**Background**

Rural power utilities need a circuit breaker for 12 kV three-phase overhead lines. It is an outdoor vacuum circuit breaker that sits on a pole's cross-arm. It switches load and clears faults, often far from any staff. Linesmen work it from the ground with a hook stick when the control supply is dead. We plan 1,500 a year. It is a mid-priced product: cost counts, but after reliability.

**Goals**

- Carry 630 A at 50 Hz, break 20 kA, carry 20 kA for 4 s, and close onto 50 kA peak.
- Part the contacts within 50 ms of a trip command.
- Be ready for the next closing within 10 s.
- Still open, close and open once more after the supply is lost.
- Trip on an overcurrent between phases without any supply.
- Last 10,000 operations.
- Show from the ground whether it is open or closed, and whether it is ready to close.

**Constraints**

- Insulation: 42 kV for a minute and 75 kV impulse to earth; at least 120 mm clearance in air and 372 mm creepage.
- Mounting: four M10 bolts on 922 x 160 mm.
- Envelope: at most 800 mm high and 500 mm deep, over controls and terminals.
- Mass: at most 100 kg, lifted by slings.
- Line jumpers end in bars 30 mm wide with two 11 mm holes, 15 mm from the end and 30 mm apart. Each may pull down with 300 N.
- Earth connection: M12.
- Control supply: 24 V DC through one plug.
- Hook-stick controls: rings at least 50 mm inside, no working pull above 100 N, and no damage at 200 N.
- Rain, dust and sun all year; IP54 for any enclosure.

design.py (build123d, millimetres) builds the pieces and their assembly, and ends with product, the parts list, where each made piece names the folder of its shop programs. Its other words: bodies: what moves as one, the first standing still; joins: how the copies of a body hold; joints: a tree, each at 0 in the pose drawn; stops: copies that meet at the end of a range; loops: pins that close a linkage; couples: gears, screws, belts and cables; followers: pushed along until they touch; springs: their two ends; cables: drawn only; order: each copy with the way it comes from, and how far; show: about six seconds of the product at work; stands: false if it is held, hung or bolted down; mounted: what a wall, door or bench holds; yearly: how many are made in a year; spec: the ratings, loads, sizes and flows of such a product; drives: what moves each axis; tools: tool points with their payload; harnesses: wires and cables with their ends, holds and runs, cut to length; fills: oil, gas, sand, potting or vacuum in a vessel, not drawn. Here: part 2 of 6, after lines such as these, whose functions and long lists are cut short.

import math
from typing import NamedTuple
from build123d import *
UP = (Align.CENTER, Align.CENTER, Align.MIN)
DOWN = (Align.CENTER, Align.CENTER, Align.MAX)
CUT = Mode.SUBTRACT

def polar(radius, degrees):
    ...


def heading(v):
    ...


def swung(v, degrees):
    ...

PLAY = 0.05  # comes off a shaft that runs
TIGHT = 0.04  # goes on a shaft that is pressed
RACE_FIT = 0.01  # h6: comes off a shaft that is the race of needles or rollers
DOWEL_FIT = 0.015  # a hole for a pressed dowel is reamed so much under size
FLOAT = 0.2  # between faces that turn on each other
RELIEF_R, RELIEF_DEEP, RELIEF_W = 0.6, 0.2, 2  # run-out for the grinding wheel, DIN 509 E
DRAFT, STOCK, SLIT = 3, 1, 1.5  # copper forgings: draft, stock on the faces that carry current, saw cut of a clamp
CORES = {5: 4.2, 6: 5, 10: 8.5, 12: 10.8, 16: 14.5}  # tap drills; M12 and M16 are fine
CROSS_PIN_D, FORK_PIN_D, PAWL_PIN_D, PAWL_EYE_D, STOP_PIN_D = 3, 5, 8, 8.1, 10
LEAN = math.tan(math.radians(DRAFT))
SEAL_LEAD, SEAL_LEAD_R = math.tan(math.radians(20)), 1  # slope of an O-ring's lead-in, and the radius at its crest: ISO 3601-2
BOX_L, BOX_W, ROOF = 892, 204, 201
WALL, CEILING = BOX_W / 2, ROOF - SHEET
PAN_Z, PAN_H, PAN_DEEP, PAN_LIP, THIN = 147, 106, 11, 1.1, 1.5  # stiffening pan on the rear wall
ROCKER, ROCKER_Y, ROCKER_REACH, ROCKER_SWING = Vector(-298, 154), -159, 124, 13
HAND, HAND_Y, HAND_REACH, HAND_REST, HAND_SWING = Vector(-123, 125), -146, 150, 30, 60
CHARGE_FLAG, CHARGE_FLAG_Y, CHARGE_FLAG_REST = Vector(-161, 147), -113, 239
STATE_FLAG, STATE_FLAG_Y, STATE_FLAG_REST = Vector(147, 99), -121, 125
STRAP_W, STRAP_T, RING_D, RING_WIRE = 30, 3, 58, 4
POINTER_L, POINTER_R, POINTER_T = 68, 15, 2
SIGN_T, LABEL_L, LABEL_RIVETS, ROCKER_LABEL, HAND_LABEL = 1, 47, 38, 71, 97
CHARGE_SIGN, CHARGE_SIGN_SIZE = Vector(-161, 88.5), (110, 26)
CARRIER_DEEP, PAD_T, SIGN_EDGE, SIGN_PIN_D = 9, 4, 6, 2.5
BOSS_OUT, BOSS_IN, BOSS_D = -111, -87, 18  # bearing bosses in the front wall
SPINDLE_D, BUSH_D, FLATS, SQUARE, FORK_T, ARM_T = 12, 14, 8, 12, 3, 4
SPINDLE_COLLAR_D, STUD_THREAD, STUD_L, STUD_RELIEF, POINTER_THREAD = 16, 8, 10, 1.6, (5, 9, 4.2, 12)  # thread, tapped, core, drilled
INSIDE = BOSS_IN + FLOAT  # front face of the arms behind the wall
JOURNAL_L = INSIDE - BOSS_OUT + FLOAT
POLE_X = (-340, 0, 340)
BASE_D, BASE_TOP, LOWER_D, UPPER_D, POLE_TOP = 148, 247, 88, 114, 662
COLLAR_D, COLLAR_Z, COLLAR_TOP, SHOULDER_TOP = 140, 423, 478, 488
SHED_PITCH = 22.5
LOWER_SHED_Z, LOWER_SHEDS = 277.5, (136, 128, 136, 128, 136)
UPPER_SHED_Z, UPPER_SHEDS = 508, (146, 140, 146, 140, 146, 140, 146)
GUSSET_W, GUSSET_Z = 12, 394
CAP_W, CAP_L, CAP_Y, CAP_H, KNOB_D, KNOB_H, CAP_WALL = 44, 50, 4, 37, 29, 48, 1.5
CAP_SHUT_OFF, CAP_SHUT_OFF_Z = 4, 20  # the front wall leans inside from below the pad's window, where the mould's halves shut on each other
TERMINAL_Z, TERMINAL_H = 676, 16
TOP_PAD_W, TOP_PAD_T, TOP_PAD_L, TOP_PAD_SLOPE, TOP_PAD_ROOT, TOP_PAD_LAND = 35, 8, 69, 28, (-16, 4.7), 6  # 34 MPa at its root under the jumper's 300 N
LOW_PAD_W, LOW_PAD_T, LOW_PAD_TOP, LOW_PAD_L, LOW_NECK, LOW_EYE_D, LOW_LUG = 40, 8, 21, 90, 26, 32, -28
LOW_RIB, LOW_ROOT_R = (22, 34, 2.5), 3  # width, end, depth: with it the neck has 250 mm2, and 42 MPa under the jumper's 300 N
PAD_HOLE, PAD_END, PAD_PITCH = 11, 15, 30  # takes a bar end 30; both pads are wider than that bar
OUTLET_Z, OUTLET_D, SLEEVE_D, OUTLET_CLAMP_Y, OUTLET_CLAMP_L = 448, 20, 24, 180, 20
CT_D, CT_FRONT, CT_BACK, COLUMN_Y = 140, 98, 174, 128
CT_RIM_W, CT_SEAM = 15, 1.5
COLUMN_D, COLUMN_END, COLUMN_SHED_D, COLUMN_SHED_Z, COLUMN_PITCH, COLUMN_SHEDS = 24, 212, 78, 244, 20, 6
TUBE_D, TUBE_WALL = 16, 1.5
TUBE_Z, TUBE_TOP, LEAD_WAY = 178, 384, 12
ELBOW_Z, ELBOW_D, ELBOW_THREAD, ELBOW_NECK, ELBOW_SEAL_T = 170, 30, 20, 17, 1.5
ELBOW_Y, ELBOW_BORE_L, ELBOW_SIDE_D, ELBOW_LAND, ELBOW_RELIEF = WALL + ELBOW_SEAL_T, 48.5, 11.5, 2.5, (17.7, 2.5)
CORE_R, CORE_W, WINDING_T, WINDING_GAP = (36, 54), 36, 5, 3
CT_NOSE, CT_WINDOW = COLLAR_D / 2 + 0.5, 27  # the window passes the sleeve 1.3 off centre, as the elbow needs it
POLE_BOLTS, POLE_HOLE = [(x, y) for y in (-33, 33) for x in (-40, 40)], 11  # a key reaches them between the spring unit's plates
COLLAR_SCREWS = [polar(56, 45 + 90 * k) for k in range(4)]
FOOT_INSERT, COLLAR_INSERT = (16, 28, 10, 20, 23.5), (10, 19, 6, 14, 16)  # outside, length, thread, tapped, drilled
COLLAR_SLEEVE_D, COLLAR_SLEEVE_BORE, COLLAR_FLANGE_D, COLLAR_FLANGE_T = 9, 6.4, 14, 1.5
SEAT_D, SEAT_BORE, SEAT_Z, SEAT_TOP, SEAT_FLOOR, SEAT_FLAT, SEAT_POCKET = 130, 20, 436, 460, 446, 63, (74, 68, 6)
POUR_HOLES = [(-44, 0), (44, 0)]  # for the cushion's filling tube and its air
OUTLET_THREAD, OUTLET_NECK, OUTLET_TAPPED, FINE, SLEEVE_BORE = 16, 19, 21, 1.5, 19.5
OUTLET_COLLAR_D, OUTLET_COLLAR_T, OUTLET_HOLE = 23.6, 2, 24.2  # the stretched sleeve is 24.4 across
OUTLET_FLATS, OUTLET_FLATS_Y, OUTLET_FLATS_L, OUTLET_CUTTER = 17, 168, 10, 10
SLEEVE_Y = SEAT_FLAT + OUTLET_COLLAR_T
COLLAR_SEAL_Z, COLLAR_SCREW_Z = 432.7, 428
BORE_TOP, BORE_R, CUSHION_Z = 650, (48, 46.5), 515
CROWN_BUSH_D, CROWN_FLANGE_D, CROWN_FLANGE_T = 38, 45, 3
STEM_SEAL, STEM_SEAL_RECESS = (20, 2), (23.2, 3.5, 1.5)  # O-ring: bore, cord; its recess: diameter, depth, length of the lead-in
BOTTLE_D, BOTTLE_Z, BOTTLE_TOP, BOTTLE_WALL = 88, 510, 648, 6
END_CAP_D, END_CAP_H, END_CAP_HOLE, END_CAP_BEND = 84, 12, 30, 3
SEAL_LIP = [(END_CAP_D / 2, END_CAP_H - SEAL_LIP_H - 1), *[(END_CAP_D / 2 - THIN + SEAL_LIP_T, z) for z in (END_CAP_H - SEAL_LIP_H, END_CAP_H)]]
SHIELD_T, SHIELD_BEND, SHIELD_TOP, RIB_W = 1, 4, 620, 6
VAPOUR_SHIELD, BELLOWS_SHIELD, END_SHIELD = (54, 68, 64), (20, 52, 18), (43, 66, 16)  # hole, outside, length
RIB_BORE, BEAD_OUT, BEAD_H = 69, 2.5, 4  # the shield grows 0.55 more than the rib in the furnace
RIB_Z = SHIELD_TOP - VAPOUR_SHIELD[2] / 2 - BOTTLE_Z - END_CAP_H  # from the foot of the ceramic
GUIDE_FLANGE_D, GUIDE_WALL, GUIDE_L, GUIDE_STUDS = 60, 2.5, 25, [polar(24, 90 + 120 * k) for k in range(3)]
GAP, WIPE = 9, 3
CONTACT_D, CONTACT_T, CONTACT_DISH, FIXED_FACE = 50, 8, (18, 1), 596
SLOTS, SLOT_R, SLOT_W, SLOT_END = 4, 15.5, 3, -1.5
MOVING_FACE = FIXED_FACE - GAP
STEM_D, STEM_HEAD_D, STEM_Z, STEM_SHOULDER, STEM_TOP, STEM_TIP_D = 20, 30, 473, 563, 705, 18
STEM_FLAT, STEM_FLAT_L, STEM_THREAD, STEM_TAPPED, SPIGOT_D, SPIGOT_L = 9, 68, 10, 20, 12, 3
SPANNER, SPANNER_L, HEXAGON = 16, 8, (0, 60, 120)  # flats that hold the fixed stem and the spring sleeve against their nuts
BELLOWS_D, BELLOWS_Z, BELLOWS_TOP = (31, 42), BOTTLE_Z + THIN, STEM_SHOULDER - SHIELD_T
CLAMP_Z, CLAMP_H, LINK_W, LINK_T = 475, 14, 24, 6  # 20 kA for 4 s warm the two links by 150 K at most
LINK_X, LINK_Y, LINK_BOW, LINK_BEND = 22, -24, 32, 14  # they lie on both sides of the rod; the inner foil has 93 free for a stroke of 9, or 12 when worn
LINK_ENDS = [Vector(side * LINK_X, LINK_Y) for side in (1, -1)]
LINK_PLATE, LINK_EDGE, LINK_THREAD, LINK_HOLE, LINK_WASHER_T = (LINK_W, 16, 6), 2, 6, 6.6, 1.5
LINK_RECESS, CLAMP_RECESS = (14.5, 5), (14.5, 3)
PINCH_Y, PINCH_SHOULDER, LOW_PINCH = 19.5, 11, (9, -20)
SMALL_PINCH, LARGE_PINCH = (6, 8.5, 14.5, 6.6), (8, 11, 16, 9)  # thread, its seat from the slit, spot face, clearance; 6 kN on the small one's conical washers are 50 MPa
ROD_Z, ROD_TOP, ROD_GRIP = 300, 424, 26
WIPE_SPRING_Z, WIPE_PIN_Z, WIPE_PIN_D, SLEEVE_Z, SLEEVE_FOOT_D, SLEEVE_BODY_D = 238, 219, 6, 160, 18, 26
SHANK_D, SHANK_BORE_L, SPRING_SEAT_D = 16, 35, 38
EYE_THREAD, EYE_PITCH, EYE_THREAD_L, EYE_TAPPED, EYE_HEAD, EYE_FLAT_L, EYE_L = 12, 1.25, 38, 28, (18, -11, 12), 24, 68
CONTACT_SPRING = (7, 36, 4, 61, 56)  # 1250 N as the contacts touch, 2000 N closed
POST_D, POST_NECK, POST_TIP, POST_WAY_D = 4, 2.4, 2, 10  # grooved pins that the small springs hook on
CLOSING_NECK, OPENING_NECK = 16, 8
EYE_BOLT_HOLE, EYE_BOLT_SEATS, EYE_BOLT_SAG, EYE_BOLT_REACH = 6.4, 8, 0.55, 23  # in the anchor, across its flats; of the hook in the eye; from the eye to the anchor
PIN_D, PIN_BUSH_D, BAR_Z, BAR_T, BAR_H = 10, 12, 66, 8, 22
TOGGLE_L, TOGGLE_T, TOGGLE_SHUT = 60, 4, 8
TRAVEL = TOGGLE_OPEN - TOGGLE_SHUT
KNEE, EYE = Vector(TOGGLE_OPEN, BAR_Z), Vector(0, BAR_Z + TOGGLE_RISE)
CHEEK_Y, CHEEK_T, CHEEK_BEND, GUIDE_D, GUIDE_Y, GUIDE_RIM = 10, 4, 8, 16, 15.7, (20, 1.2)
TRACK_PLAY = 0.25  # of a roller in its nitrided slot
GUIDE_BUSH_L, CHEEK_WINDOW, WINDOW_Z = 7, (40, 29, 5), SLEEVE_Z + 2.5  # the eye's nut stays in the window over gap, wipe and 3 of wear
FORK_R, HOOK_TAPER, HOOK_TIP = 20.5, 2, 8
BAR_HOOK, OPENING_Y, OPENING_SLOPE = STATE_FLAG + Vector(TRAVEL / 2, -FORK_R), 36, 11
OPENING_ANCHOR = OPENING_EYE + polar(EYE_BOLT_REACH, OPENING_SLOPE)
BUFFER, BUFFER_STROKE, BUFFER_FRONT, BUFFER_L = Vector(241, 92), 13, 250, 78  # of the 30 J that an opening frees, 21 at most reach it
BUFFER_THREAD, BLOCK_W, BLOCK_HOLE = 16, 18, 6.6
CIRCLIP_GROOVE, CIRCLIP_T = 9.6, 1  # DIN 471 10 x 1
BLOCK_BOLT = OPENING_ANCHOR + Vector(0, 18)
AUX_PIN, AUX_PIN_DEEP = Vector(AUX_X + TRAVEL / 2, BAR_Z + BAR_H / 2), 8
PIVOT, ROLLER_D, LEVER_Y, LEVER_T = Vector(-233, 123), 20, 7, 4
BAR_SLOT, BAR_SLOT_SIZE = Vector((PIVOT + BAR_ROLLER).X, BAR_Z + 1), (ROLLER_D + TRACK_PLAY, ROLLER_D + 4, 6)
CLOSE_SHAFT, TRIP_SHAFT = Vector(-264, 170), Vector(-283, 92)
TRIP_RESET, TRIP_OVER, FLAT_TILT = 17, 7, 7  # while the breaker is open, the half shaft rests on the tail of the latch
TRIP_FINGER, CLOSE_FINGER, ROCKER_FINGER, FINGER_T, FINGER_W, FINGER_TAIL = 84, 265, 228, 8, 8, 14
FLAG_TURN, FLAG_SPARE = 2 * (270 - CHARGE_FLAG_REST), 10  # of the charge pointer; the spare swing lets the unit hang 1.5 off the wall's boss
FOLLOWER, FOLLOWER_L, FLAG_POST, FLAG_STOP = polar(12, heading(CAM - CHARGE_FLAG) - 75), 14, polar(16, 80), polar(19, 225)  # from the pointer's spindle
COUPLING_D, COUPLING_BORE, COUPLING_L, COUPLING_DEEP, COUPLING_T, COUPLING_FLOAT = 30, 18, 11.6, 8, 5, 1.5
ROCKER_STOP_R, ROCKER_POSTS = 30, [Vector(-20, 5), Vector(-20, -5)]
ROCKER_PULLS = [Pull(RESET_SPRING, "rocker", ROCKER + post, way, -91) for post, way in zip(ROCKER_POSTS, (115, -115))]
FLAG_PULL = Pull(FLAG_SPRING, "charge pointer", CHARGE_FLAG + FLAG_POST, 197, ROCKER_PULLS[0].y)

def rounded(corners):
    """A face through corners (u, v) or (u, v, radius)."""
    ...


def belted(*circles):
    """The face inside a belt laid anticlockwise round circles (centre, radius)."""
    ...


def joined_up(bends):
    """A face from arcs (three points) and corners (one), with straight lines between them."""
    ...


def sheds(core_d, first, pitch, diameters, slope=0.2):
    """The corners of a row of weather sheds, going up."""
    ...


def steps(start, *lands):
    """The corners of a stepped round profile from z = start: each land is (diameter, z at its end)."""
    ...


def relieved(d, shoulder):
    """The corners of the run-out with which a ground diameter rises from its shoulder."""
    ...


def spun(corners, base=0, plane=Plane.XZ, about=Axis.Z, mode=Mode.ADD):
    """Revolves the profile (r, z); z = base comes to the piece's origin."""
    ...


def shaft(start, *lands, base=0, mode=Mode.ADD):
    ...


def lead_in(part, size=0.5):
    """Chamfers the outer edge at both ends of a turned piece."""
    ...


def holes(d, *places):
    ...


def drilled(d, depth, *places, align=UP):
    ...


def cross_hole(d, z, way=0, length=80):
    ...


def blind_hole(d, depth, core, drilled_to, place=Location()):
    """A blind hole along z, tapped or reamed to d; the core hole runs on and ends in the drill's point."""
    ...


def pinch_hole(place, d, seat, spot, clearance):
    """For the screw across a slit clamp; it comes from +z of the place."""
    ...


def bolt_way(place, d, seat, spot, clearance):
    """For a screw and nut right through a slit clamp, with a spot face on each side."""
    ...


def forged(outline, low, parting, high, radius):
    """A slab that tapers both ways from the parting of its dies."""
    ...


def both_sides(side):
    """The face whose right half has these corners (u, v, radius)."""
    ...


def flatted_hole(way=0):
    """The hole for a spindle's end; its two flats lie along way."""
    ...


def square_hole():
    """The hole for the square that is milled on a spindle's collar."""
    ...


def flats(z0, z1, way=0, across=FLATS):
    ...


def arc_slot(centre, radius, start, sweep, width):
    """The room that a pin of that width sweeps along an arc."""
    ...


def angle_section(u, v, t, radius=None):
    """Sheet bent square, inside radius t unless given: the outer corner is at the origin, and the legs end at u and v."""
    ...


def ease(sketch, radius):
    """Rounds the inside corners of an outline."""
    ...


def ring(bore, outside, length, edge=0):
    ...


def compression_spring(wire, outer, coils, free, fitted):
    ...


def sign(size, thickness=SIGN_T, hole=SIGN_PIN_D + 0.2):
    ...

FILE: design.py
def make_charge_pad():
    return sign(CHARGE_SIGN_SIZE, PAD_T, SIGN_PIN_D)


# ---- Front controls

def make_rocker():
    with BuildPart() as part:
        with BuildSketch():
            Rectangle(2 * ROCKER_REACH - RING_D + 3, STRAP_W)
            holes(RING_D, (-ROCKER_REACH, 0), (ROCKER_REACH, 0))
            holes(3.1, *[(s * ROCKER_LABEL + t * LABEL_RIVETS / 2, 0) for s in (-1, 1) for t in (-1, 1)])
            square_hole()
        extrude(amount=STRAP_T)
    return part.part


def make_charging_lever():
    with BuildPart() as part:
        with BuildSketch():
            Circle(STRAP_W / 2)
            Rectangle(HAND_REACH - RING_D / 2 + 1.5, STRAP_W, align=(Align.MIN, Align.CENTER))
            holes(RING_D, (HAND_REACH, 0))
            holes(3.1, *[(HAND_LABEL + t * LABEL_RIVETS / 2, 0) for t in (-1, 1)])
            square_hole()
        extrude(amount=STRAP_T)
    return part.part


def make_pull_ring():
    with BuildPart() as part:
        Torus((RING_D - RING_WIRE) / 2, RING_WIRE / 2)
    return part.part


def make_handle_label():
    with BuildPart() as part:
        with BuildSketch():
            RectangleRounded(LABEL_L, STRAP_W - 1, 1)
            holes(3.1, (-LABEL_RIVETS / 2, 0), (LABEL_RIVETS / 2, 0))
        extrude(amount=SIGN_T)
    return part.part


def make_pointer():
    with BuildPart() as part:
        with BuildSketch():
            add(belted(((0, 0), POINTER_R), ((POINTER_L - 12, 0), 3.5)))
            add(rounded([(POINTER_L - 14, -5.5, 0.5), (POINTER_L + 1, 0, 0.5), (POINTER_L - 14, 5.5, 0.5)]))
            flatted_hole()
        extrude(amount=POINTER_T)
    return part.part


SPINDLES = {  # plane of the seat outside, thickness of what sits there, thickness and way of the arm inside, whether it ends in a stud
    "Rocker spindle": (ROCKER_Y, STRAP_T, ARM_T, 0, True),
    "Lever spindle": (HAND_Y, STRAP_T, COUPLING_T, 90 - HAND_REST, True),
    "Charge spindle": (CHARGE_FLAG_Y, POINTER_T, ARM_T, heading(FOLLOWER) + 90 - CHARGE_FLAG_REST, False),
    "Position spindle": (STATE_FLAG_Y, POINTER_T, FORK_T, heading(BAR_HOOK - STATE_FLAG) + 90 - STATE_FLAG_REST, False),
}


def wall_spindle(seat_y, outer_t, arm_t, arm_way, stud):
    """Runs through a wall boss, with z = 0 at the boss's inner end. Outside: a square and a stud, or flats and a tapped hole. Inside: flats for an arm."""
    d, seat = SPINDLE_D - PLAY, INSIDE - seat_y
    end = seat + outer_t - FLOAT
    start, *inner = -arm_t - 3, (d, -arm_t - 0.95), (7, -arm_t)  # groove of the clip
    outer = [(SPINDLE_COLLAR_D, end), (6.2, end + STUD_RELIEF), (STUD_THREAD, end + STUD_L)] if stud else [(SPINDLE_COLLAR_D, seat), (d, end)]
    with BuildPart() as part:
        shaft(start, *inner, (d, JOURNAL_L), *outer)
        lead_in(part)
        flats(start, 0, arm_way)
        if stud:
            for way in (0, 90):
                flats(seat, end, way, SQUARE)
        else:
            flats(seat, end)
            blind_hole(*POINTER_THREAD, level(end) * OVER)
    return part.part


def make_rocker_spindle():
    return wall_spindle(*SPINDLES["Rocker spindle"])


def make_lever_spindle():
    return wall_spindle(*SPINDLES["Lever spindle"])


def make_charge_spindle():
    return wall_spindle(*SPINDLES["Charge spindle"])


def make_position_spindle():
    return wall_spindle(*SPINDLES["Position spindle"])


def make_fork():
    """Turns the position pointer or the auxiliary switch from a 5 mm pin"""
    with BuildPart() as part:
        with BuildSketch():
            add(belted(((0, 0), 10), ((38, 0), 6.5)))
            with Locations((28, 0)):
                SlotCenterToCenter(36, FORK_PIN_D + 0.2, mode=CUT)
            flatted_hole(90)
        extrude(amount=FORK_T)
    return part.part


def make_rocker_arm():
    """One nose turns the trip shaft, the other the closing shaft"""
    trip = TRIP_SHAFT + swung((20, 10.2), TRIP_FINGER + TRIP_RESET) - ROCKER
    close = CLOSE_SHAFT + swung((16, -8.5), ROCKER_FINGER) - ROCKER
    with BuildPart() as part:
        with BuildSketch() as outline:
            add(belted(((0, 0), 10), (trip, 4)))
            add(belted(((0, 0), 6), (close, 4)))
            add(belted(((0, 0), 9.5), *[(polar(ROCKER_STOP_R, 90 + s * ROCKER_SWING), 10) for s in (-1, 1)], *[(post, 6) for post in ROCKER_POSTS]))
            ease(outline, 1)
            arc_slot(Vector(), ROCKER_STOP_R, 90 - ROCKER_SWING, 2 * ROCKER_SWING, STOP_PIN_D + 0.3)
            holes(POST_D, *ROCKER_POSTS)
            flatted_hole()
        extrude(amount=ARM_T)
    return part.part


def make_stop_plate():
    """Centred on the rocker's boss behind the wall, it carries the rocker's stop and the posts of both centring springs"""
    stop, posts = Vector(0, ROCKER_STOP_R), [pull.anchor - ROCKER for pull in ROCKER_PULLS]
    with BuildPart() as part:
        with BuildSketch():
            add(belted(((0, 0), 15), (stop, 9), *[(post, 7) for post in posts]))
            holes(BOSS_D + 0.2, (0, 0))
            holes(STOP_PIN_D + 0.1, stop)
            holes(POST_D, *posts)
        extrude(amount=ARM_T)
    return part.part


def make_flag_arm():
    """Turns the charge pointer. Its spring holds its pin on the flag hub, and then the end of its slot on the stop"""
    start, sweep = heading(FLAG_STOP) - FLAG_TURN, FLAG_TURN + FLAG_SPARE
    with BuildPart() as part:
        with BuildSketch():
            add(belted(((0, 0), 10), (FLAG_POST, 6), *[(polar(FLAG_STOP.length, start + sweep * k / 3), 7) for k in range(4)]))
            arc_slot(Vector(), FLAG_STOP.length, start, sweep, FORK_PIN_D + 0.3)
            holes(FORK_PIN_D - DOWEL_FIT, FOLLOWER)
            holes(POST_D, FLAG_POST)
            flatted_hole(heading(FOLLOWER) + 90)
        extrude(amount=ARM_T)
    return part.part


def make_flag_plate():
    """Centred on the charge pointer's boss behind the wall, it carries that pointer's stop and the post of its spring"""
    post = FLAG_PULL.anchor - CHARGE_FLAG
    with BuildPart() as part:
        with BuildSketch():
            add(belted(((0, 0), 15), (post, 7), (FLAG_STOP, 7)))
            holes(BOSS_D + 0.2, (0, 0))
            holes(FORK_PIN_D + 0.1, FLAG_STOP)
            holes(POST_D, post)
        extrude(amount=ARM_T)
    return part.part


# ---- Pole housings and terminals

def insert_lands(d, length, *thread):
    """Two knurled bands and the groove between them."""
    return [(d, length / 2 - 2), (d - 1.5, length / 2 + 2), (d, length)]


def cast_insert(size, hollow=True):
    d, depth, drilled_to = size[2:]
    with BuildPart() as part:
        shaft(0, *insert_lands(*size))
        lead_in(part)
        if hollow:
            blind_hole(d, depth, CORES[d], drilled_to)
    return part.part


def make_foot_insert():
    return cast_insert(FOOT_INSERT)


def make_collar_insert():
    return cast_insert(COLLAR_INSERT)


def make_collar_sleeve():
    """Its flange holds the lower housing to the ring seat, and its tube keeps the screw's force off the resin"""
    with BuildPart() as part:
        shaft(0, (COLLAR_FLANGE_D, COLLAR_FLANGE_T), (COLLAR_SLEEVE_D, SEAT_Z - COLLAR_SCREW_Z))
        drilled(COLLAR_SLEEVE_BORE, SEAT_Z - COLLAR_SCREW_Z, (0, 0))
    return part.part


def make_crown_bush(hollow=True):
    """Cast into the top of the pole, so that the stem's nut clamps metal on metal; its flange takes the contact force"""
    height = POLE_TOP - BORE_TOP
    with BuildPart() as part:
        spun([(0, 0), (CROWN_FLANGE_D / 2, 0), (CROWN_FLANGE_D / 2, CROWN_FLANGE_T, 1.5), (CROWN_BUSH_D / 2, CROWN_FLANGE_T, 1), (CROWN_BUSH_D / 2, height), (0, height)])
        if hollow:
            d, depth, lead = STEM_SEAL_RECESS
            spun([(0, 0), *steps(0, (STEM_D + 0.6, height - depth)), (d / 2, height - depth), (d / 2, height - lead, SEAL_LEAD_R), (d / 2 + SEAL_LEAD * lead, height), (0, height)], mode=CUT)
    return part.part


def make_lower_housing():
    core = LOWER_D / 2
    with BuildPart() as part:
        spun([(34, ROOF), (67, ROOF), (67, ROOF + 2), (70.5, ROOF + 2), (70.5, ROOF), (BASE_D / 2, ROOF), (BASE_D / 2, BASE_TOP - 8, 15), (core, BASE_TOP, 6),
              *sheds(LOWER_D, LOWER_SHED_Z, SHED_PITCH, LOWER_SHEDS, 0.14), (core, COLLAR_Z, 2),
              *steps(COLLAR_Z, (SEAT_D, COLLAR_SEAL_Z - 1.7), (SEAT_D - 3, COLLAR_SEAL_Z + 1.7), (SEAT_D, SEAT_Z)), (31, SEAT_Z)], ROOF)
        gusset = rounded([(2 - core, GUSSET_Z - 2), (2 - core, COLLAR_Z), (1 - COLLAR_D / 2, COLLAR_Z), (1 - COLLAR_D / 2, COLLAR_Z - 5, 2)])
        extrude(Plane.YZ * Pos(0, -ROOF) * gusset, GUSSET_W / 2, both=True)
        with Locations(*POLE_BOLTS):
            add(cast_insert(FOOT_INSERT, hollow=False), mode=CUT)
        with Locations((0, 0, COLLAR_Z - ROOF)):
            drilled(COLLAR_SLEEVE_D, SEAT_Z - COLLAR_Z, *COLLAR_SCREWS)
        with BuildSketch(Plane.XY.offset(COLLAR_Z - ROOF)):
            with Locations(*[(p.X + math.copysign(10, p.X), p.Y) for p in COLLAR_SCREWS]):
                SlotCenterToCenter(20, COLLAR_FLANGE_D)  # pockets for the screws' heads, open toward the mould's halves
        extrude(amount=COLLAR_SCREW_Z + COLLAR_FLANGE_T - COLLAR_Z, mode=CUT)
    return part.part


def make_upper_housing():
    """Its collar reaches down over the ring seat and the lower housing's flange."""
    core, collar, skirt = UPPER_D / 2, COLLAR_D / 2, SEAT_D / 2 + 0.5
    with BuildPart() as part:
        spun([(skirt, COLLAR_Z, 1), (collar, COLLAR_Z, 1), (collar, COLLAR_TOP, 2), (core, SHOULDER_TOP, 2), *sheds(UPPER_D, UPPER_SHED_Z, SHED_PITCH, UPPER_SHEDS),
              (core, POLE_TOP, 13), (0, POLE_TOP), (0, BORE_TOP), (BORE_R[1], BORE_TOP), (BORE_R[0], SEAT_TOP), (skirt, SEAT_TOP)], COLLAR_Z)
        add(level(BORE_TOP - COLLAR_Z) * make_crown_bush(hollow=False), mode=CUT)
        with Locations(*[(p.X, p.Y, SEAT_TOP - COLLAR_Z) for p in COLLAR_SCREWS]):
            add(cast_insert(COLLAR_INSERT, hollow=False), mode=CUT)
        drilled(OUTLET_HOLE, 12, Pos(0, SEAT_FLAT, OUTLET_Z - COLLAR_Z) * Rot(-90, 0, 0))
    return part.part


def top_pad():
    """The underside of the upper terminal's pad, from its root; the pad runs along -y."""
    return Pos(0, *TOP_PAD_ROOT) * Rot(-TOP_PAD_SLOPE, 0, 0)


TOP_PAD_HOLES = [top_pad() * Pos(0, PAD_END + k * PAD_PITCH - TOP_PAD_L, TOP_PAD_T) for k in (0, 1)]
LOW_PAD_HOLES = [Pos(0, LOW_PAD_L - PAD_END - k * PAD_PITCH, LOW_PAD_TOP) for k in (0, 1)]


def upper_terminal_forging():
    root, parting = TOP_PAD_ROOT
    with BuildPart() as part:
        add(forged(both_sides([(20, root, 2), (20, PINCH_SHOULDER, 4), (10, PINCH_SHOULDER, 2), (10, 27, 2)]), 0, parting, TERMINAL_H, 1))  # slit clamp
        extrude(top_pad() * both_sides([(TOP_PAD_W / 2, -TOP_PAD_L, 1.5), (TOP_PAD_W / 2, 0, 0)]), TOP_PAD_T + STOCK, taper=DRAFT)
        corner = Vector(TOP_PAD_ROOT)
        throat = [corner + polar(3, 180 - TOP_PAD_SLOPE), (root, parting, 3), corner + polar(3, 270 + DRAFT), corner + polar(3, 30)]
        extrude(Plane.YZ * rounded(throat), TOP_PAD_W / 2 - 0.5, both=True)
    return part.part


def make_upper_terminal():
    with BuildPart() as part:
        add(upper_terminal_forging())
        with Locations(top_pad() * Pos(0, -TOP_PAD_LAND, TOP_PAD_T)):
            Box(TOP_PAD_W, TOP_PAD_L, 2 * STOCK, align=(Align.CENTER, Align.MAX, Align.MIN), mode=CUT)
        drilled(PAD_HOLE, TOP_PAD_T, *TOP_PAD_HOLES, align=DOWN)
        drilled(STEM_TIP_D, TERMINAL_H, (0, 0))
        Box(SLIT, 30, TERMINAL_H, align=(Align.CENTER, Align.MIN, Align.MIN), mode=CUT)
        bolt_way(Pos(0, PINCH_Y, TERMINAL_H / 2) * Rot(0, 90, 0), *SMALL_PINCH)
    return part.part


def cap_form(wall):
    """The phase cap's outside, or the room that wall further in."""
    with BuildPart() as part:
        with BuildSketch():
            with Locations((0, CAP_Y)):
                RectangleRounded(CAP_W - 2 * wall, CAP_L - 2 * wall, 2.5 - wall)
        extrude(amount=CAP_H - wall)
        fillet(part.edges().group_by(Axis.Z)[-1], 0.8)
        Cylinder(KNOB_D / 2 - wall, KNOB_H - wall, align=UP)
        fillet(part.edges().group_by(Axis.Z)[-1], 2 - wall)
    return part.part


def cap_hollow():
    """The room in the phase cap, with its leaning front wall"""
    with BuildPart() as part:
        add(cap_form(CAP_WALL))
        split(bisect_by=Plane(Pos(0, CAP_Y - CAP_L / 2 + CAP_WALL, CAP_SHUT_OFF_Z) * Rot(-90 - CAP_SHUT_OFF, 0, 0)))
    return part.part


def make_phase_cap():
    with BuildPart() as part:
        add(cap_form(0))
        add(cap_hollow(), mode=CUT)
        with Locations(Pos(0, 0, TERMINAL_Z - POLE_TOP) * top_pad()):
            Box(TOP_PAD_W, TOP_PAD_L, TOP_PAD_T, align=(Align.CENTER, Align.MAX, Align.MIN), mode=CUT)
    return part.part


def make_outlet_rod():
    """Screwed into the ring seat with contact grease, to 50 N m on its flats: the collar then stays shut up to 85 N m, and the jumper's pull gives 58."""
    with BuildPart() as part:
        spun([(0, -OUTLET_NECK), *steps(-OUTLET_NECK, (OUTLET_THREAD, -3), (13.7, 0), (OUTLET_COLLAR_D, OUTLET_COLLAR_T)), (OUTLET_D / 2, OUTLET_COLLAR_T, RELIEF_R),
              *[(r, OUTLET_CLAMP_Y + OUTLET_CLAMP_L - SEAT_FLAT) for r in (OUTLET_D / 2, 0)]])  # M16 x 1.5 and collar
        lead_in(part, 1)
        with BuildSketch(Plane.XZ):
            with Locations(*[(side * (OUTLET_FLATS + OUTLET_CUTTER) / 2, OUTLET_FLATS_Y - SEAT_FLAT) for side in (-1, 1)]):
                SlotCenterToCenter(OUTLET_FLATS_L, OUTLET_CUTTER, rotation=90)  # spanner flats under the sleeve
        extrude(amount=OUTLET_D, both=True, mode=CUT)
    return part.part


def make_outlet_sleeve():
    return ring(SLEEVE_BORE, SLEEVE_D, OUTLET_CLAMP_Y - SLEEVE_Y)  # stretched over the rod on neutral-curing (alkoxy) silicone adhesive, which also seals it in the housing


def lower_terminal_forging():
    """The dies part at the rod's axis round the clamp, and under the pad; draft"""
    under, top, neck = LOW_PAD_TOP - LOW_PAD_T, LOW_PAD_TOP + STOCK, LOW_NECK / 2
    widest, front = neck + LEAN * under, LEAN * LOW_LUG - STOCK
    with BuildPart() as part:
        with BuildSketch(Plane.XZ):
            Circle(LOW_EYE_D / 2)
            add(both_sides([(widest + LEAN * LOW_LUG, LOW_LUG, 1.5), (widest, 0, 0), (widest - LEAN * top, top, 0)]))
        extrude(amount=OUTLET_CLAMP_L, both=True)
        side = [(front, 0), (-STOCK, LOW_LUG), (OUTLET_CLAMP_L - LEAN * (under - LOW_LUG), LOW_LUG), (OUTLET_CLAMP_L, under), (OUTLET_CLAMP_L, top), (front + LEAN * top, top)]
        extrude(Plane.YZ * rounded(side), LOW_EYE_D, both=True, mode=Mode.INTERSECT)
        pad = both_sides([(neck, OUTLET_CLAMP_L / 2, 0), (neck, 24, 3), (LOW_PAD_W / 2, 36, 2), (LOW_PAD_W / 2, LOW_PAD_L, 1.5)])
        extrude(Pos(0, 0, under) * pad, top - under, taper=DRAFT)
        width, end, depth = LOW_RIB
        extrude(Pos(0, 0, under) * Rot(0, 180, 0) * both_sides([(width / 2, OUTLET_CLAMP_L / 2, 0), (width / 2, end, 2 * depth)]), depth, taper=45)
        corner, leg = Vector(OUTLET_CLAMP_L, under), LOW_ROOT_R + 0.5
        root = [corner + polar(leg, 0), (corner.X, corner.Y, LOW_ROOT_R), corner + polar(leg, 270 - DRAFT), corner + polar(leg, 135)]
        extrude(Plane.YZ * rounded(root), neck - 0.5, both=True)
    return part.part


def make_lower_terminal():
    """The rod's axis is y; the clamp begins at y = 0."""
    with BuildPart() as part:
        add(lower_terminal_forging())
        split(bisect_by=Plane.XY.offset(LOW_PAD_TOP), keep=Keep.BOTTOM)
        split(bisect_by=Plane.XZ, keep=Keep.BOTTOM)
        with BuildSketch(Plane.XZ):
            Circle(OUTLET_D / 2)
            Rectangle(SLIT, 30, align=(Align.CENTER, Align.MAX))
        extrude(amount=-OUTLET_CLAMP_L - LOW_ROOT_R, mode=CUT)
        drilled(PAD_HOLE, LOW_PAD_T, *LOW_PAD_HOLES, align=DOWN)
        pinch_hole(Pos(0, *LOW_PINCH) * Rot(0, -90, 0), *LARGE_PINCH)
    return part.part


# ---- Vacuum interrupter

def make_ceramic_envelope(stock=0):
    """The flat top of its rib carries the vapour shield; stock stands on the faces that are ground."""
    length, rib = BOTTLE_TOP - BOTTLE_Z - 2 * END_CAP_H, RIB_BORE / 2 - stock
    r, bore, land = BOTTLE_D / 2, BOTTLE_D / 2 - BOTTLE_WALL, RIB_W / 2
    with BuildPart() as part:
        spun([(r, -stock), (r, length + stock), (bore, length + stock), (bore, RIB_Z + land, 1), (rib, RIB_Z + land), (rib, RIB_Z - land + stock),
              (bore, RIB_Z - RIB_W - 1, 3), (bore, -stock)])
    return part.part


def make_end_cap():
    """An edge seal: its thin lip stands on the metallised end of the ceramic, and yields as the braze cools."""
    r, bore = END_CAP_D / 2, END_CAP_D / 2 - THIN
    with BuildPart() as part:
        spun([(END_CAP_HOLE / 2, 0), (r, 0, END_CAP_BEND + THIN), *SEAL_LIP, (bore, END_CAP_H), (bore, THIN, END_CAP_BEND), (END_CAP_HOLE / 2, THIN)])
    return part.part


def shield_cup(hole, outside, length):
    """A drawn cup that hangs from z = 0."""
    r, t = outside / 2, SHIELD_T
    with BuildPart() as part:
        spun([(hole / 2, 0), (hole / 2, -t), (r - t, -t, SHIELD_BEND), (r - t, -length), (r, -length), (r, 0, SHIELD_BEND + t)])
    return part.part


def make_end_shield():
    return shield_cup(*END_SHIELD)  # keeps the field and the vapour off the seal


def make_vapour_shield():
    """Hangs clear of the ceramic's rib on a rolled bead, whose soft copper yields as the braze cools."""
    r, seat = VAPOUR_SHIELD[1] / 2, (RIB_W - VAPOUR_SHIELD[2]) / 2
    bead = lambda t: [(r - SHIELD_T - t, seat + t), (r + BEAD_OUT - t, seat + t, 1.2 - t), (r + BEAD_OUT - t, seat + BEAD_H - t, 1.2 - t), (r - SHIELD_T - t, seat + BEAD_H - t)]
    with BuildPart() as part:
        add(shield_cup(*VAPOUR_SHIELD))
        spun(bead(0))
        spun(bead(SHIELD_T), mode=CUT)
    return part.part


def make_bellows_shield():
    return shield_cup(*BELLOWS_SHIELD)


def make_bellows():
    return ring(*BELLOWS_D, BELLOWS_TOP - BELLOWS_Z)


def contact_disc(corners):
    """Tangential slots drive the arc round the rim."""
    with BuildPart() as part:
        spun(corners)
        with BuildSketch():
            with PolarLocations(SLOT_R, SLOTS):
                with Locations((0, SLOT_END + CONTACT_D / 4)):
                    SlotCenterToCenter(CONTACT_D / 2, SLOT_W, rotation=90)
                with Locations((0, SLOT_R)):
                    Rectangle(CONTACT_T, CONTACT_T, align=Align.MIN)  # blunts the petal
        extrude(amount=2 * CONTACT_T, both=True, mode=CUT)
    return part.part


def make_contact():
    """Its face is z = 0, with a dish in the middle."""
    r, socket, floor = CONTACT_D / 2, SPIGOT_D / 2, CONTACT_T - SPIGOT_L
    return contact_disc([(0, CONTACT_DISH[1]), *steps(CONTACT_DISH[1], (CONTACT_DISH[0], 0)), (r, 0, 2.5), (r, CONTACT_T, 2), (socket, CONTACT_T), (socket, floor), (0, floor)])


def make_fixed_contact():
    """The other hand, so that the slots of the two contacts lie over each other and drive the arc the same way."""
    with BuildPart() as part:
        add(make_contact())
        mirror(about=Plane.XZ, mode=Mode.REPLACE)
    return part.part


def make_fixed_stem():
    """Its O-ring drops over the tip, and a cone opens it to the stem's size; it is greased, and the thread is taped while it passes."""
    back, lead = FIXED_FACE + CONTACT_T, (STEM_D - STEM_TIP_D) / 2 / SEAL_LEAD
    foot = back - SPIGOT_L + FLOAT
    with BuildPart() as part:
        spun([(0, foot), *steps(foot, (SPIGOT_D - PLAY, back), (26, BOTTLE_TOP - 5.5), (40, BOTTLE_TOP - THIN), (END_CAP_HOLE - PLAY, BORE_TOP)),
              (STEM_D / 2, BORE_TOP), (STEM_D / 2, TERMINAL_Z - lead, SEAL_LEAD_R), *steps(TERMINAL_Z, (STEM_TIP_D, STEM_TOP)), (0, STEM_TOP)], back)
        lead_in(part)
        flats(STEM_TOP - SPANNER_L - back, STEM_TOP - back, across=SPANNER)
    return part.part


def make_moving_stem():
    back = MOVING_FACE - CONTACT_T
    with BuildPart() as part:
        shaft(STEM_Z, (STEM_D, STEM_SHOULDER), (STEM_HEAD_D, back), (SPIGOT_D - PLAY, back + SPIGOT_L - FLOAT), base=STEM_Z)
        lead_in(part)
        blind_hole(STEM_THREAD, STEM_TAPPED, CORES[STEM_THREAD], STEM_TAPPED + 4)  # for the insulating rod
        with Locations((0, STEM_FLAT)):
            Box(STEM_D, 2, STEM_FLAT_L, align=(Align.CENTER, Align.MIN, Align.MIN), mode=CUT)  # the flat keeps the bellows from being twisted
    return part.part


def make_stem_guide():
    """A moulded bush, centred in the end cap by its spigot; its flat keys the stem."""
    bore, tube = STEM_D / 2 + 0.35, STEM_D / 2 + GUIDE_WALL
    key = math.degrees(math.asin((STEM_FLAT + 0.35) / bore))
    with BuildPart() as part:
        spun([(0, -0.8), (tube, -0.8), (tube + 1.5, -GUIDE_WALL), *steps(-GUIDE_WALL, (GUIDE_FLANGE_D, 0), (END_CAP_HOLE - 0.2, 1.2)),
              (tube + 0.4, 1.2, 1), (tube - 0.1, GUIDE_L, 0.5), (0, GUIDE_L)])
        extrude(Pos(0, 0, -GUIDE_WALL) * joined_up([[polar(bore, a) for a in (180 - key, 270, key)]]), GUIDE_L + GUIDE_WALL, taper=0.55, mode=CUT)
        drilled(5.5, GUIDE_WALL, *GUIDE_STUDS, align=DOWN)
    return part.part


def make_cushion():
    """Poured under vacuum into the upturned pole; it covers both seals, and bonds to the primed ceramic and housing."""
    outside = BORE_R[1] + (BORE_R[0] - BORE_R[1]) * (BORE_TOP - CUSHION_Z) / (BORE_TOP - SEAT_TOP)
    seal = [*SEAL_LIP, (BOTTLE_D / 2, END_CAP_H)]
    with BuildPart() as part:
        spun([(END_CAP_D / 2, CUSHION_Z), *[(r, BOTTLE_Z + z) for r, z in seal], *[(r, BOTTLE_TOP - z) for r, z in seal[::-1]], (END_CAP_D / 2, BOTTLE_TOP, END_CAP_BEND + THIN),
              *steps(BOTTLE_TOP, (END_CAP_HOLE, BORE_TOP)), (BORE_R[1], BORE_TOP), (outside, CUSHION_Z)], CUSHION_Z)
    return part.part

# ---- Current take-off and drive rod

def stem_clamp_forging():
    wing = LINK_X + LINK_W / 2
    outline = both_sides([(wing, LINK_Y - 9.5, 6), (wing, LINK_Y + 9.5, 4), (17, LINK_Y + 9.5, 4), (17, PINCH_SHOULDER, 4), (10, PINCH_SHOULDER, 2), (10, 27, 2)])
    return forged(outline, -STOCK, CLAMP_H / 2, CLAMP_H + STOCK, STOCK)


def make_stem_clamp():
    with BuildPart() as part:
        add(stem_clamp_forging())
        Box(80, 80, CLAMP_H, align=UP, mode=Mode.INTERSECT)
        drilled(STEM_D, CLAMP_H, (0, 0))
        drilled(LINK_HOLE, CLAMP_H, *LINK_ENDS)
        drilled(*CLAMP_RECESS, *[Pos(end) * level(CLAMP_H) for end in LINK_ENDS], align=DOWN)
        Box(SLIT, 30, CLAMP_H, align=(Align.CENTER, Align.MIN, Align.MIN), mode=CUT)
        bolt_way(Pos(0, PINCH_Y, CLAMP_H / 2) * Rot(0, 90, 0), *SMALL_PINCH)
    return part.part


def make_link_plate():
    """Spreads the screw's force over the end of a foil link, which bends away round its edge."""
    with BuildPart() as part:
        Box(*LINK_PLATE, align=UP)
        fillet(part.edges().filter_by(Axis.X), LINK_EDGE)
        drilled(LINK_THREAD, LINK_PLATE[2], (0, 0))
    return part.part


def ring_seat_disc():
    height = SEAT_TOP - SEAT_Z
    with BuildPart() as part:
        spun([(SEAT_BORE / 2, 0), (SEAT_D / 2, 0, 1.5), (SEAT_D / 2, height, 1.5), (SEAT_BORE / 2, height)])
    return part.part


def make_ring_seat():
    height = SEAT_TOP - SEAT_Z
    with BuildPart() as part:
        add(ring_seat_disc())
        with BuildSketch(Plane.XY.offset(SEAT_FLOOR - SEAT_Z)):
            RectangleRounded(*SEAT_POCKET)
        extrude(amount=height, mode=CUT)
        with Locations((0, SEAT_FLAT + 5)):
            Box(60, 10, height, align=UP, mode=CUT)
        drilled(LINK_HOLE, height, *COLLAR_SCREWS, *LINK_ENDS, *POUR_HOLES)
        drilled(*LINK_RECESS, *LINK_ENDS)
        blind_hole(OUTLET_THREAD, OUTLET_TAPPED, CORES[OUTLET_THREAD], OUTLET_TAPPED + 4, Pos(0, SEAT_FLAT, OUTLET_Z - SEAT_Z) * Rot(90, 0, 0))
    return part.part


def grip_lands(z, way):
    """The grooved end of a fitting, cast into the insulating rod from z on."""
    return [(d, z + way * depth) for d, depth in ((16, 6), (12, 11), (16, 16), (12, 21), (16, ROD_GRIP))]


def make_insulating_rod():
    with BuildPart() as part:
        spun([(0, ROD_Z), (15, ROD_Z), *sheds(30, ROD_Z + 12, 12, [42] * 9), (15, ROD_TOP, 3), (0, ROD_TOP)], ROD_Z)
        add([make_rod_shank(), Pos(0, 0, ROD_TOP - ROD_Z) * make_rod_stud()], mode=CUT)
    return part.part


def make_rod_stud():
    with BuildPart() as part:
        shaft(STEM_Z + 16, (STEM_THREAD, STEM_Z + 3), (7.7, STEM_Z), *grip_lands(ROD_TOP, -1), base=ROD_TOP)
        lead_in(part, 1)
    return part.part


def make_rod_shank():
    seat = WIPE_SPRING_Z + CONTACT_SPRING[4]
    with BuildPart() as part:
        shaft(WIPE_PIN_Z - 11, (SHANK_D - 2 * PLAY, WIPE_SPRING_Z + 6), (20, seat), (SPRING_SEAT_D, ROD_Z), *grip_lands(ROD_Z, 1), base=ROD_Z)
        lead_in(part, 1)
        cross_hole(WIPE_PIN_D - DOWEL_FIT, WIPE_PIN_Z - ROD_Z)
    return part.part


def make_contact_spring():
    return compression_spring(*CONTACT_SPRING)


def make_spring_sleeve():
    """Its slot lets it go on by the wipe once the contacts have met."""
    with BuildPart() as part:
        shaft(SLEEVE_Z, (SLEEVE_FOOT_D, WIPE_PIN_Z - 20), (SLEEVE_BODY_D, WIPE_SPRING_Z - 6), (SPRING_SEAT_D, WIPE_SPRING_Z), base=SLEEVE_Z)
        lead_in(part)
        for way in HEXAGON:
            flats(0, SPANNER_L, way, SPANNER)
        drilled(EYE_THREAD, EYE_TAPPED, (0, 0))
        drilled(CORES[EYE_THREAD], WIPE_SPRING_Z - SLEEVE_Z, (0, 0))
        drilled(SHANK_D, SHANK_BORE_L, (0, 0, WIPE_SPRING_Z - SLEEVE_Z), align=DOWN)
        with BuildSketch(Plane.YZ):
            with Locations((0, WIPE_PIN_Z - SLEEVE_Z - (WIPE + 1) / 2)):
                SlotOverall(WIPE + 1 + WIPE_PIN_D, WIPE_PIN_D + 0.1, rotation=90)
        extrude(amount=15, both=True, mode=CUT)
    return part.part


def make_rod_eye():
    """Screwed in or out by half turns between the cheeks, it sets the gap to within 0.3."""
    head, foot, shoulder = EYE_HEAD
    with BuildPart() as part:
        shaft(foot, (head, shoulder), (EYE_THREAD, EYE_L))
        lead_in(part, 1)
        flats(foot, foot + EYE_FLAT_L, across=BAR_T)
        cross_hole(PIN_D, 0, 90)
    return part.part


# ---- Current transformers: the rod's axis is y, and the origin is the middle of the core

def core_section(skin):
    inner, outer, w = CORE_R[0] - skin, CORE_R[1] + skin, CORE_W / 2 + skin
    return [(inner, -w, skin), (outer, -w, skin), (outer, w, skin), (inner, w, skin)]


def make_ct_core():
    with BuildPart() as part:
        spun(core_section(0), plane=Plane.XY, about=Axis.Y)
    return part.part


def make_ct_winding():
    with BuildPart() as part:
        spun(core_section(WINDING_T), plane=Plane.XY, about=Axis.Y)
        spun(core_section(0), plane=Plane.XY, about=Axis.Y, mode=CUT)
        drilled(WINDING_GAP, 10, (0, 0, 2 - CORE_R[1]), align=DOWN)  # its two ends leave here
    return part.part


def make_ct_body():
    r, bore, nose, rim, top = CT_D / 2, CT_WINDOW / 2, CT_NOSE, CT_BACK - CT_RIM_W, OUTLET_Z - CT_D / 2
    with BuildPart() as part:
        spun([(bore, nose), (30, nose, 2), (30, 82, 1), (38, 83, 1), (38, 86, 1), (30, 87, 1), (30, 93, 1), (38, 94, 1), (38, CT_FRONT), (r, CT_FRONT, 3),
              (r, rim - CT_SEAM), (r - CT_SEAM, rim - CT_SEAM), (r - CT_SEAM, rim), (r, rim), (r - 4, CT_BACK, 3), (24, CT_BACK, 2), (20, OUTLET_CLAMP_Y), (bore, OUTLET_CLAMP_Y)], COLUMN_Y, Plane.XY, Axis.Y)
        spun([(0, COLUMN_END), (COLUMN_D / 2, COLUMN_END), *sheds(COLUMN_D, COLUMN_SHED_Z, COLUMN_PITCH, [COLUMN_SHED_D] * COLUMN_SHEDS, 0.06),
              (COLUMN_D / 2, top - 28), (20, top + 4), (0, top + 4)], OUTLET_Z)
        add(make_ct_winding(), mode=CUT)
        add(make_ct_core(), mode=CUT)
        drilled(TUBE_D, TUBE_TOP - TUBE_Z, (0, 0, TUBE_Z - OUTLET_Z))
        drilled(LEAD_WAY, OUTLET_Z - TUBE_TOP - CORE_R[1] + 1, (0, 0, TUBE_TOP - OUTLET_Z))  # way of the leads
    return part.part


def make_ct_bedding():
    return ring(SLEEVE_D, CT_WINDOW, OUTLET_CLAMP_Y - CT_NOSE)  # fills the window once the elbow is tight


def make_lead_tube():
    return ring(TUBE_D - 2 * TUBE_WALL, TUBE_D, TUBE_TOP - TUBE_Z)


def make_lead_elbow():
    """Takes the secondary leads through the rear wall; gland M20"""
    tube = COLUMN_Y - ELBOW_Y
    with BuildPart() as part:
        shaft(-ELBOW_NECK, (ELBOW_THREAD, -ELBOW_LAND - ELBOW_RELIEF[1]), (ELBOW_RELIEF[0], -ELBOW_LAND), (ELBOW_THREAD, 0), (ELBOW_D, tube + 14))  # the plain land centres the bonded seal
        lead_in(part, 1)
        drilled(LEAD_WAY, ELBOW_BORE_L, (0, 0, -ELBOW_NECK))
        with Locations(Pos(0, 0, tube) * Rot(90, 0, 0)):
            drilled(ELBOW_SIDE_D, ELBOW_D, (0, 0))
            drilled(TUBE_D, ELBOW_D, (0, 0, TUBE_Z - ELBOW_Z))
    return part.part


# ---- Drive bar and toggles. Flat pieces are drawn as seen from the front.

def make_drive_bar():
    low, high, slot = BAR_Z - BAR_H / 2, BAR_Z + BAR_H / 2, BAR_SLOT
    left, right = POLE_X[0] + KNEE.X - 13, POLE_X[2] + KNEE.X + 13
    with BuildPart() as part:
        with BuildSketch():
            add(rounded([(left, low, 6), (slot.X - 34, low, 6), (slot.X - 18, slot.Y - 20, 6), (slot.X + 18, slot.Y - 20, 6), (slot.X + 34, low, 6), (right, low, 6), (right, high, 6),
                         (BUFFER.X, high, 4), (BUFFER.X, BUFFER.Y + 8, 2), (BUFFER.X - 12, BUFFER.Y + 8, 4), (BUFFER.X - 30, high, 6),
                         (BAR_HOOK.X + 22, high, 6), (BAR_HOOK.X + 8, BAR_HOOK.Y + 12, 8), (BAR_HOOK.X - 8, BAR_HOOK.Y + 12, 8), (BAR_HOOK.X - 18, high, 6),
                         (slot.X + 34, high, 6), (slot.X + 18, slot.Y + 20, 6), (slot.X - 18, slot.Y + 20, 6), (slot.X - 28, high, 6), (left, high, 6)]))
            holes(PIN_D, BAR_HOOK, *[KNEE + Vector(x, 0) for x in POLE_X])
            with Locations(slot):
                RectangleRounded(*BAR_SLOT_SIZE, mode=CUT)
        extrude(amount=BAR_T)
        blind_hole(FORK_PIN_D - DOWEL_FIT, AUX_PIN_DEEP, FORK_PIN_D - 0.2, AUX_PIN_DEEP + 0.5, Pos(AUX_PIN.X, AUX_PIN.Y, BAR_T / 2) * Rot(90, 0, 0))
    return part.part


def make_toggle_link():
    with BuildPart() as part:
        with BuildSketch():
            add(belted(((0, 0), 10), ((TOGGLE_L, 0), 10)))
            holes(PIN_BUSH_D, (0, 0), (TOGGLE_L, 0))
        extrude(amount=TOGGLE_T)
    return part.part


def make_front_cheek():
    """Hangs from two of the pole's bolts, and guides both ends of the toggle in nitrided slots. The level slot's end is the stop of the open breaker."""
    bend = CEILING - CHEEK_T - CHEEK_BEND - 1
    with BuildPart() as part:
        with BuildSketch():
            add(rounded([(-10, BAR_Z - 19, 8), (KNEE.X + 14, BAR_Z - 19, 6), (KNEE.X + 14, BAR_Z + 18, 6), (22, BAR_Z + 40, 10), (32, SLEEVE_Z - 20, 10), (32, bend - 10, 6), (52, bend - 8, 3), (52, bend),
                         (-52, bend), (-52, bend - 8, 3), (-30, bend - 10, 6), (-30, BAR_Z + 10, 10)]))
            with Locations(KNEE - Vector(TRAVEL / 2 + 1, 0)):
                SlotOverall(TRAVEL + 2 + GUIDE_D, GUIDE_D + TRACK_PLAY, mode=CUT)
            with Locations(EYE + Vector(0, (GAP + WIPE) / 2)):
                SlotOverall(GAP + WIPE + 2 + GUIDE_D, GUIDE_D + TRACK_PLAY, rotation=90, mode=CUT)
            with Locations((0, WINDOW_Z)):
                RectangleRounded(*CHEEK_WINDOW, mode=CUT)  # for the spanners on the eye's nut and the sleeve
            holes(PIN_D + 0.2, OPENING_ANCHOR - Vector(POLE_X[2], 0))
            holes(BLOCK_HOLE, BLOCK_BOLT - Vector(POLE_X[2], 0))
        extrude(amount=CHEEK_T)
        extrude(Plane.YZ * Pos(CEILING, 0) * angle_section(bend - CEILING, 43, CHEEK_T, CHEEK_BEND), 52, both=True)
        drilled(POLE_HOLE, CHEEK_T, *[Pos(x, CEILING, y - CHEEK_Y) * Rot(90, 0, 0) for x, y in POLE_BOLTS[2:]])
    return part.part


def make_rear_cheek():
    with BuildPart() as part:
        add(make_front_cheek())
        mirror(about=Plane.XY, mode=Mode.REPLACE)
    return part.part


def make_guide_roller(stock=0):
    tread, length = GUIDE_D / 2 + stock, GUIDE_Y - BAR_T / 2 - TOGGLE_T - 2 * FLOAT
    with BuildPart() as part:
        spun([(PIN_BUSH_D / 2, 0), *steps(0, GUIDE_RIM), (tread, GUIDE_RIM[1], RELIEF_R), (tread, length), (PIN_BUSH_D / 2, length)])
    return part.part


def headed_pin(head, *lands):
    """Its head lies below z = 0, and the shank is relieved under it."""
    with BuildPart() as part:
        spun([(0, -2), *steps(-2, (head, 0)), *relieved(lands[0][0], 0), *steps(RELIEF_W, *lands), (0, lands[-1][1])])
        lead_in(part)
    return part.part


def clevis_pin(d, grip):
    return headed_pin(14, (d, grip), (8, grip + 1.05), (d, grip + 3))  # the groove takes a clip DIN 6799 8


def make_toggle_pin():
    return clevis_pin(PIN_D - PLAY, 2 * GUIDE_Y)


def make_roller_pin():
    return clevis_pin(PIN_D - RACE_FIT, 2 * (LEVER_Y + LEVER_T))


def hook_pin(seat, rear_lands, front_lands):
    """Pressed in at its middle over a taper."""
    side = lambda lands: [((PIN_D + TIGHT) / 2, seat / 2), *steps(seat / 2 + HOOK_TAPER, *lands), (0, lands[-1][1])]
    with BuildPart() as part:
        spun([(r, -z) for r, z in side(rear_lands)[::-1]] + side(front_lands))
        lead_in(part)
    return part.part


def make_bar_hook_pin():
    """Has a groove for an opening spring on each side; its tail turns the position pointer."""
    d = PIN_D - 0.2
    groove = [(d, OPENING_Y - 2), (OPENING_NECK, OPENING_Y + 2)]
    return hook_pin(BAR_T, [*groove, (d, OPENING_Y + 6)], [*groove, (d, -INSIDE - HOOK_TIP), (FORK_PIN_D, -INSIDE)])


def make_anchor_hook_pin():
    """Slides through block and cheeks, between two circlips. Each end takes the eye bolt of an opening spring, whose pull turns it into line."""
    d, cheek = PIN_D - PLAY, CHEEK_Y + CHEEK_T + FLOAT
    with BuildPart() as part:
        shaft(0, (d, cheek), (CIRCLIP_GROOVE, cheek + CIRCLIP_T + 0.1), (d, OPENING_Y + EYE_BOLT_HOLE))
        mirror(about=Plane.XY)
        lead_in(part)
        for z in (-OPENING_Y, OPENING_Y):
            flats(z - EYE_BOLT_HOLE, z + EYE_BOLT_HOLE, 90, EYE_BOLT_SEATS)
            cross_hole(EYE_BOLT_HOLE, z)
    return part.part


def make_buffer_block():
    with BuildPart() as part:
        with BuildSketch():
            with Locations((0, -1.5)):
                Rectangle(BLOCK_W, 55)
            holes(PIN_D, (0, 0))
            holes(BLOCK_HOLE, BLOCK_BOLT - OPENING_ANCHOR)
        extrude(amount=CHEEK_Y, both=True)
        with Locations((0, BUFFER.Y - OPENING_ANCHOR.Y)):
            cross_hole(BUFFER_THREAD, 0)
    return part.part
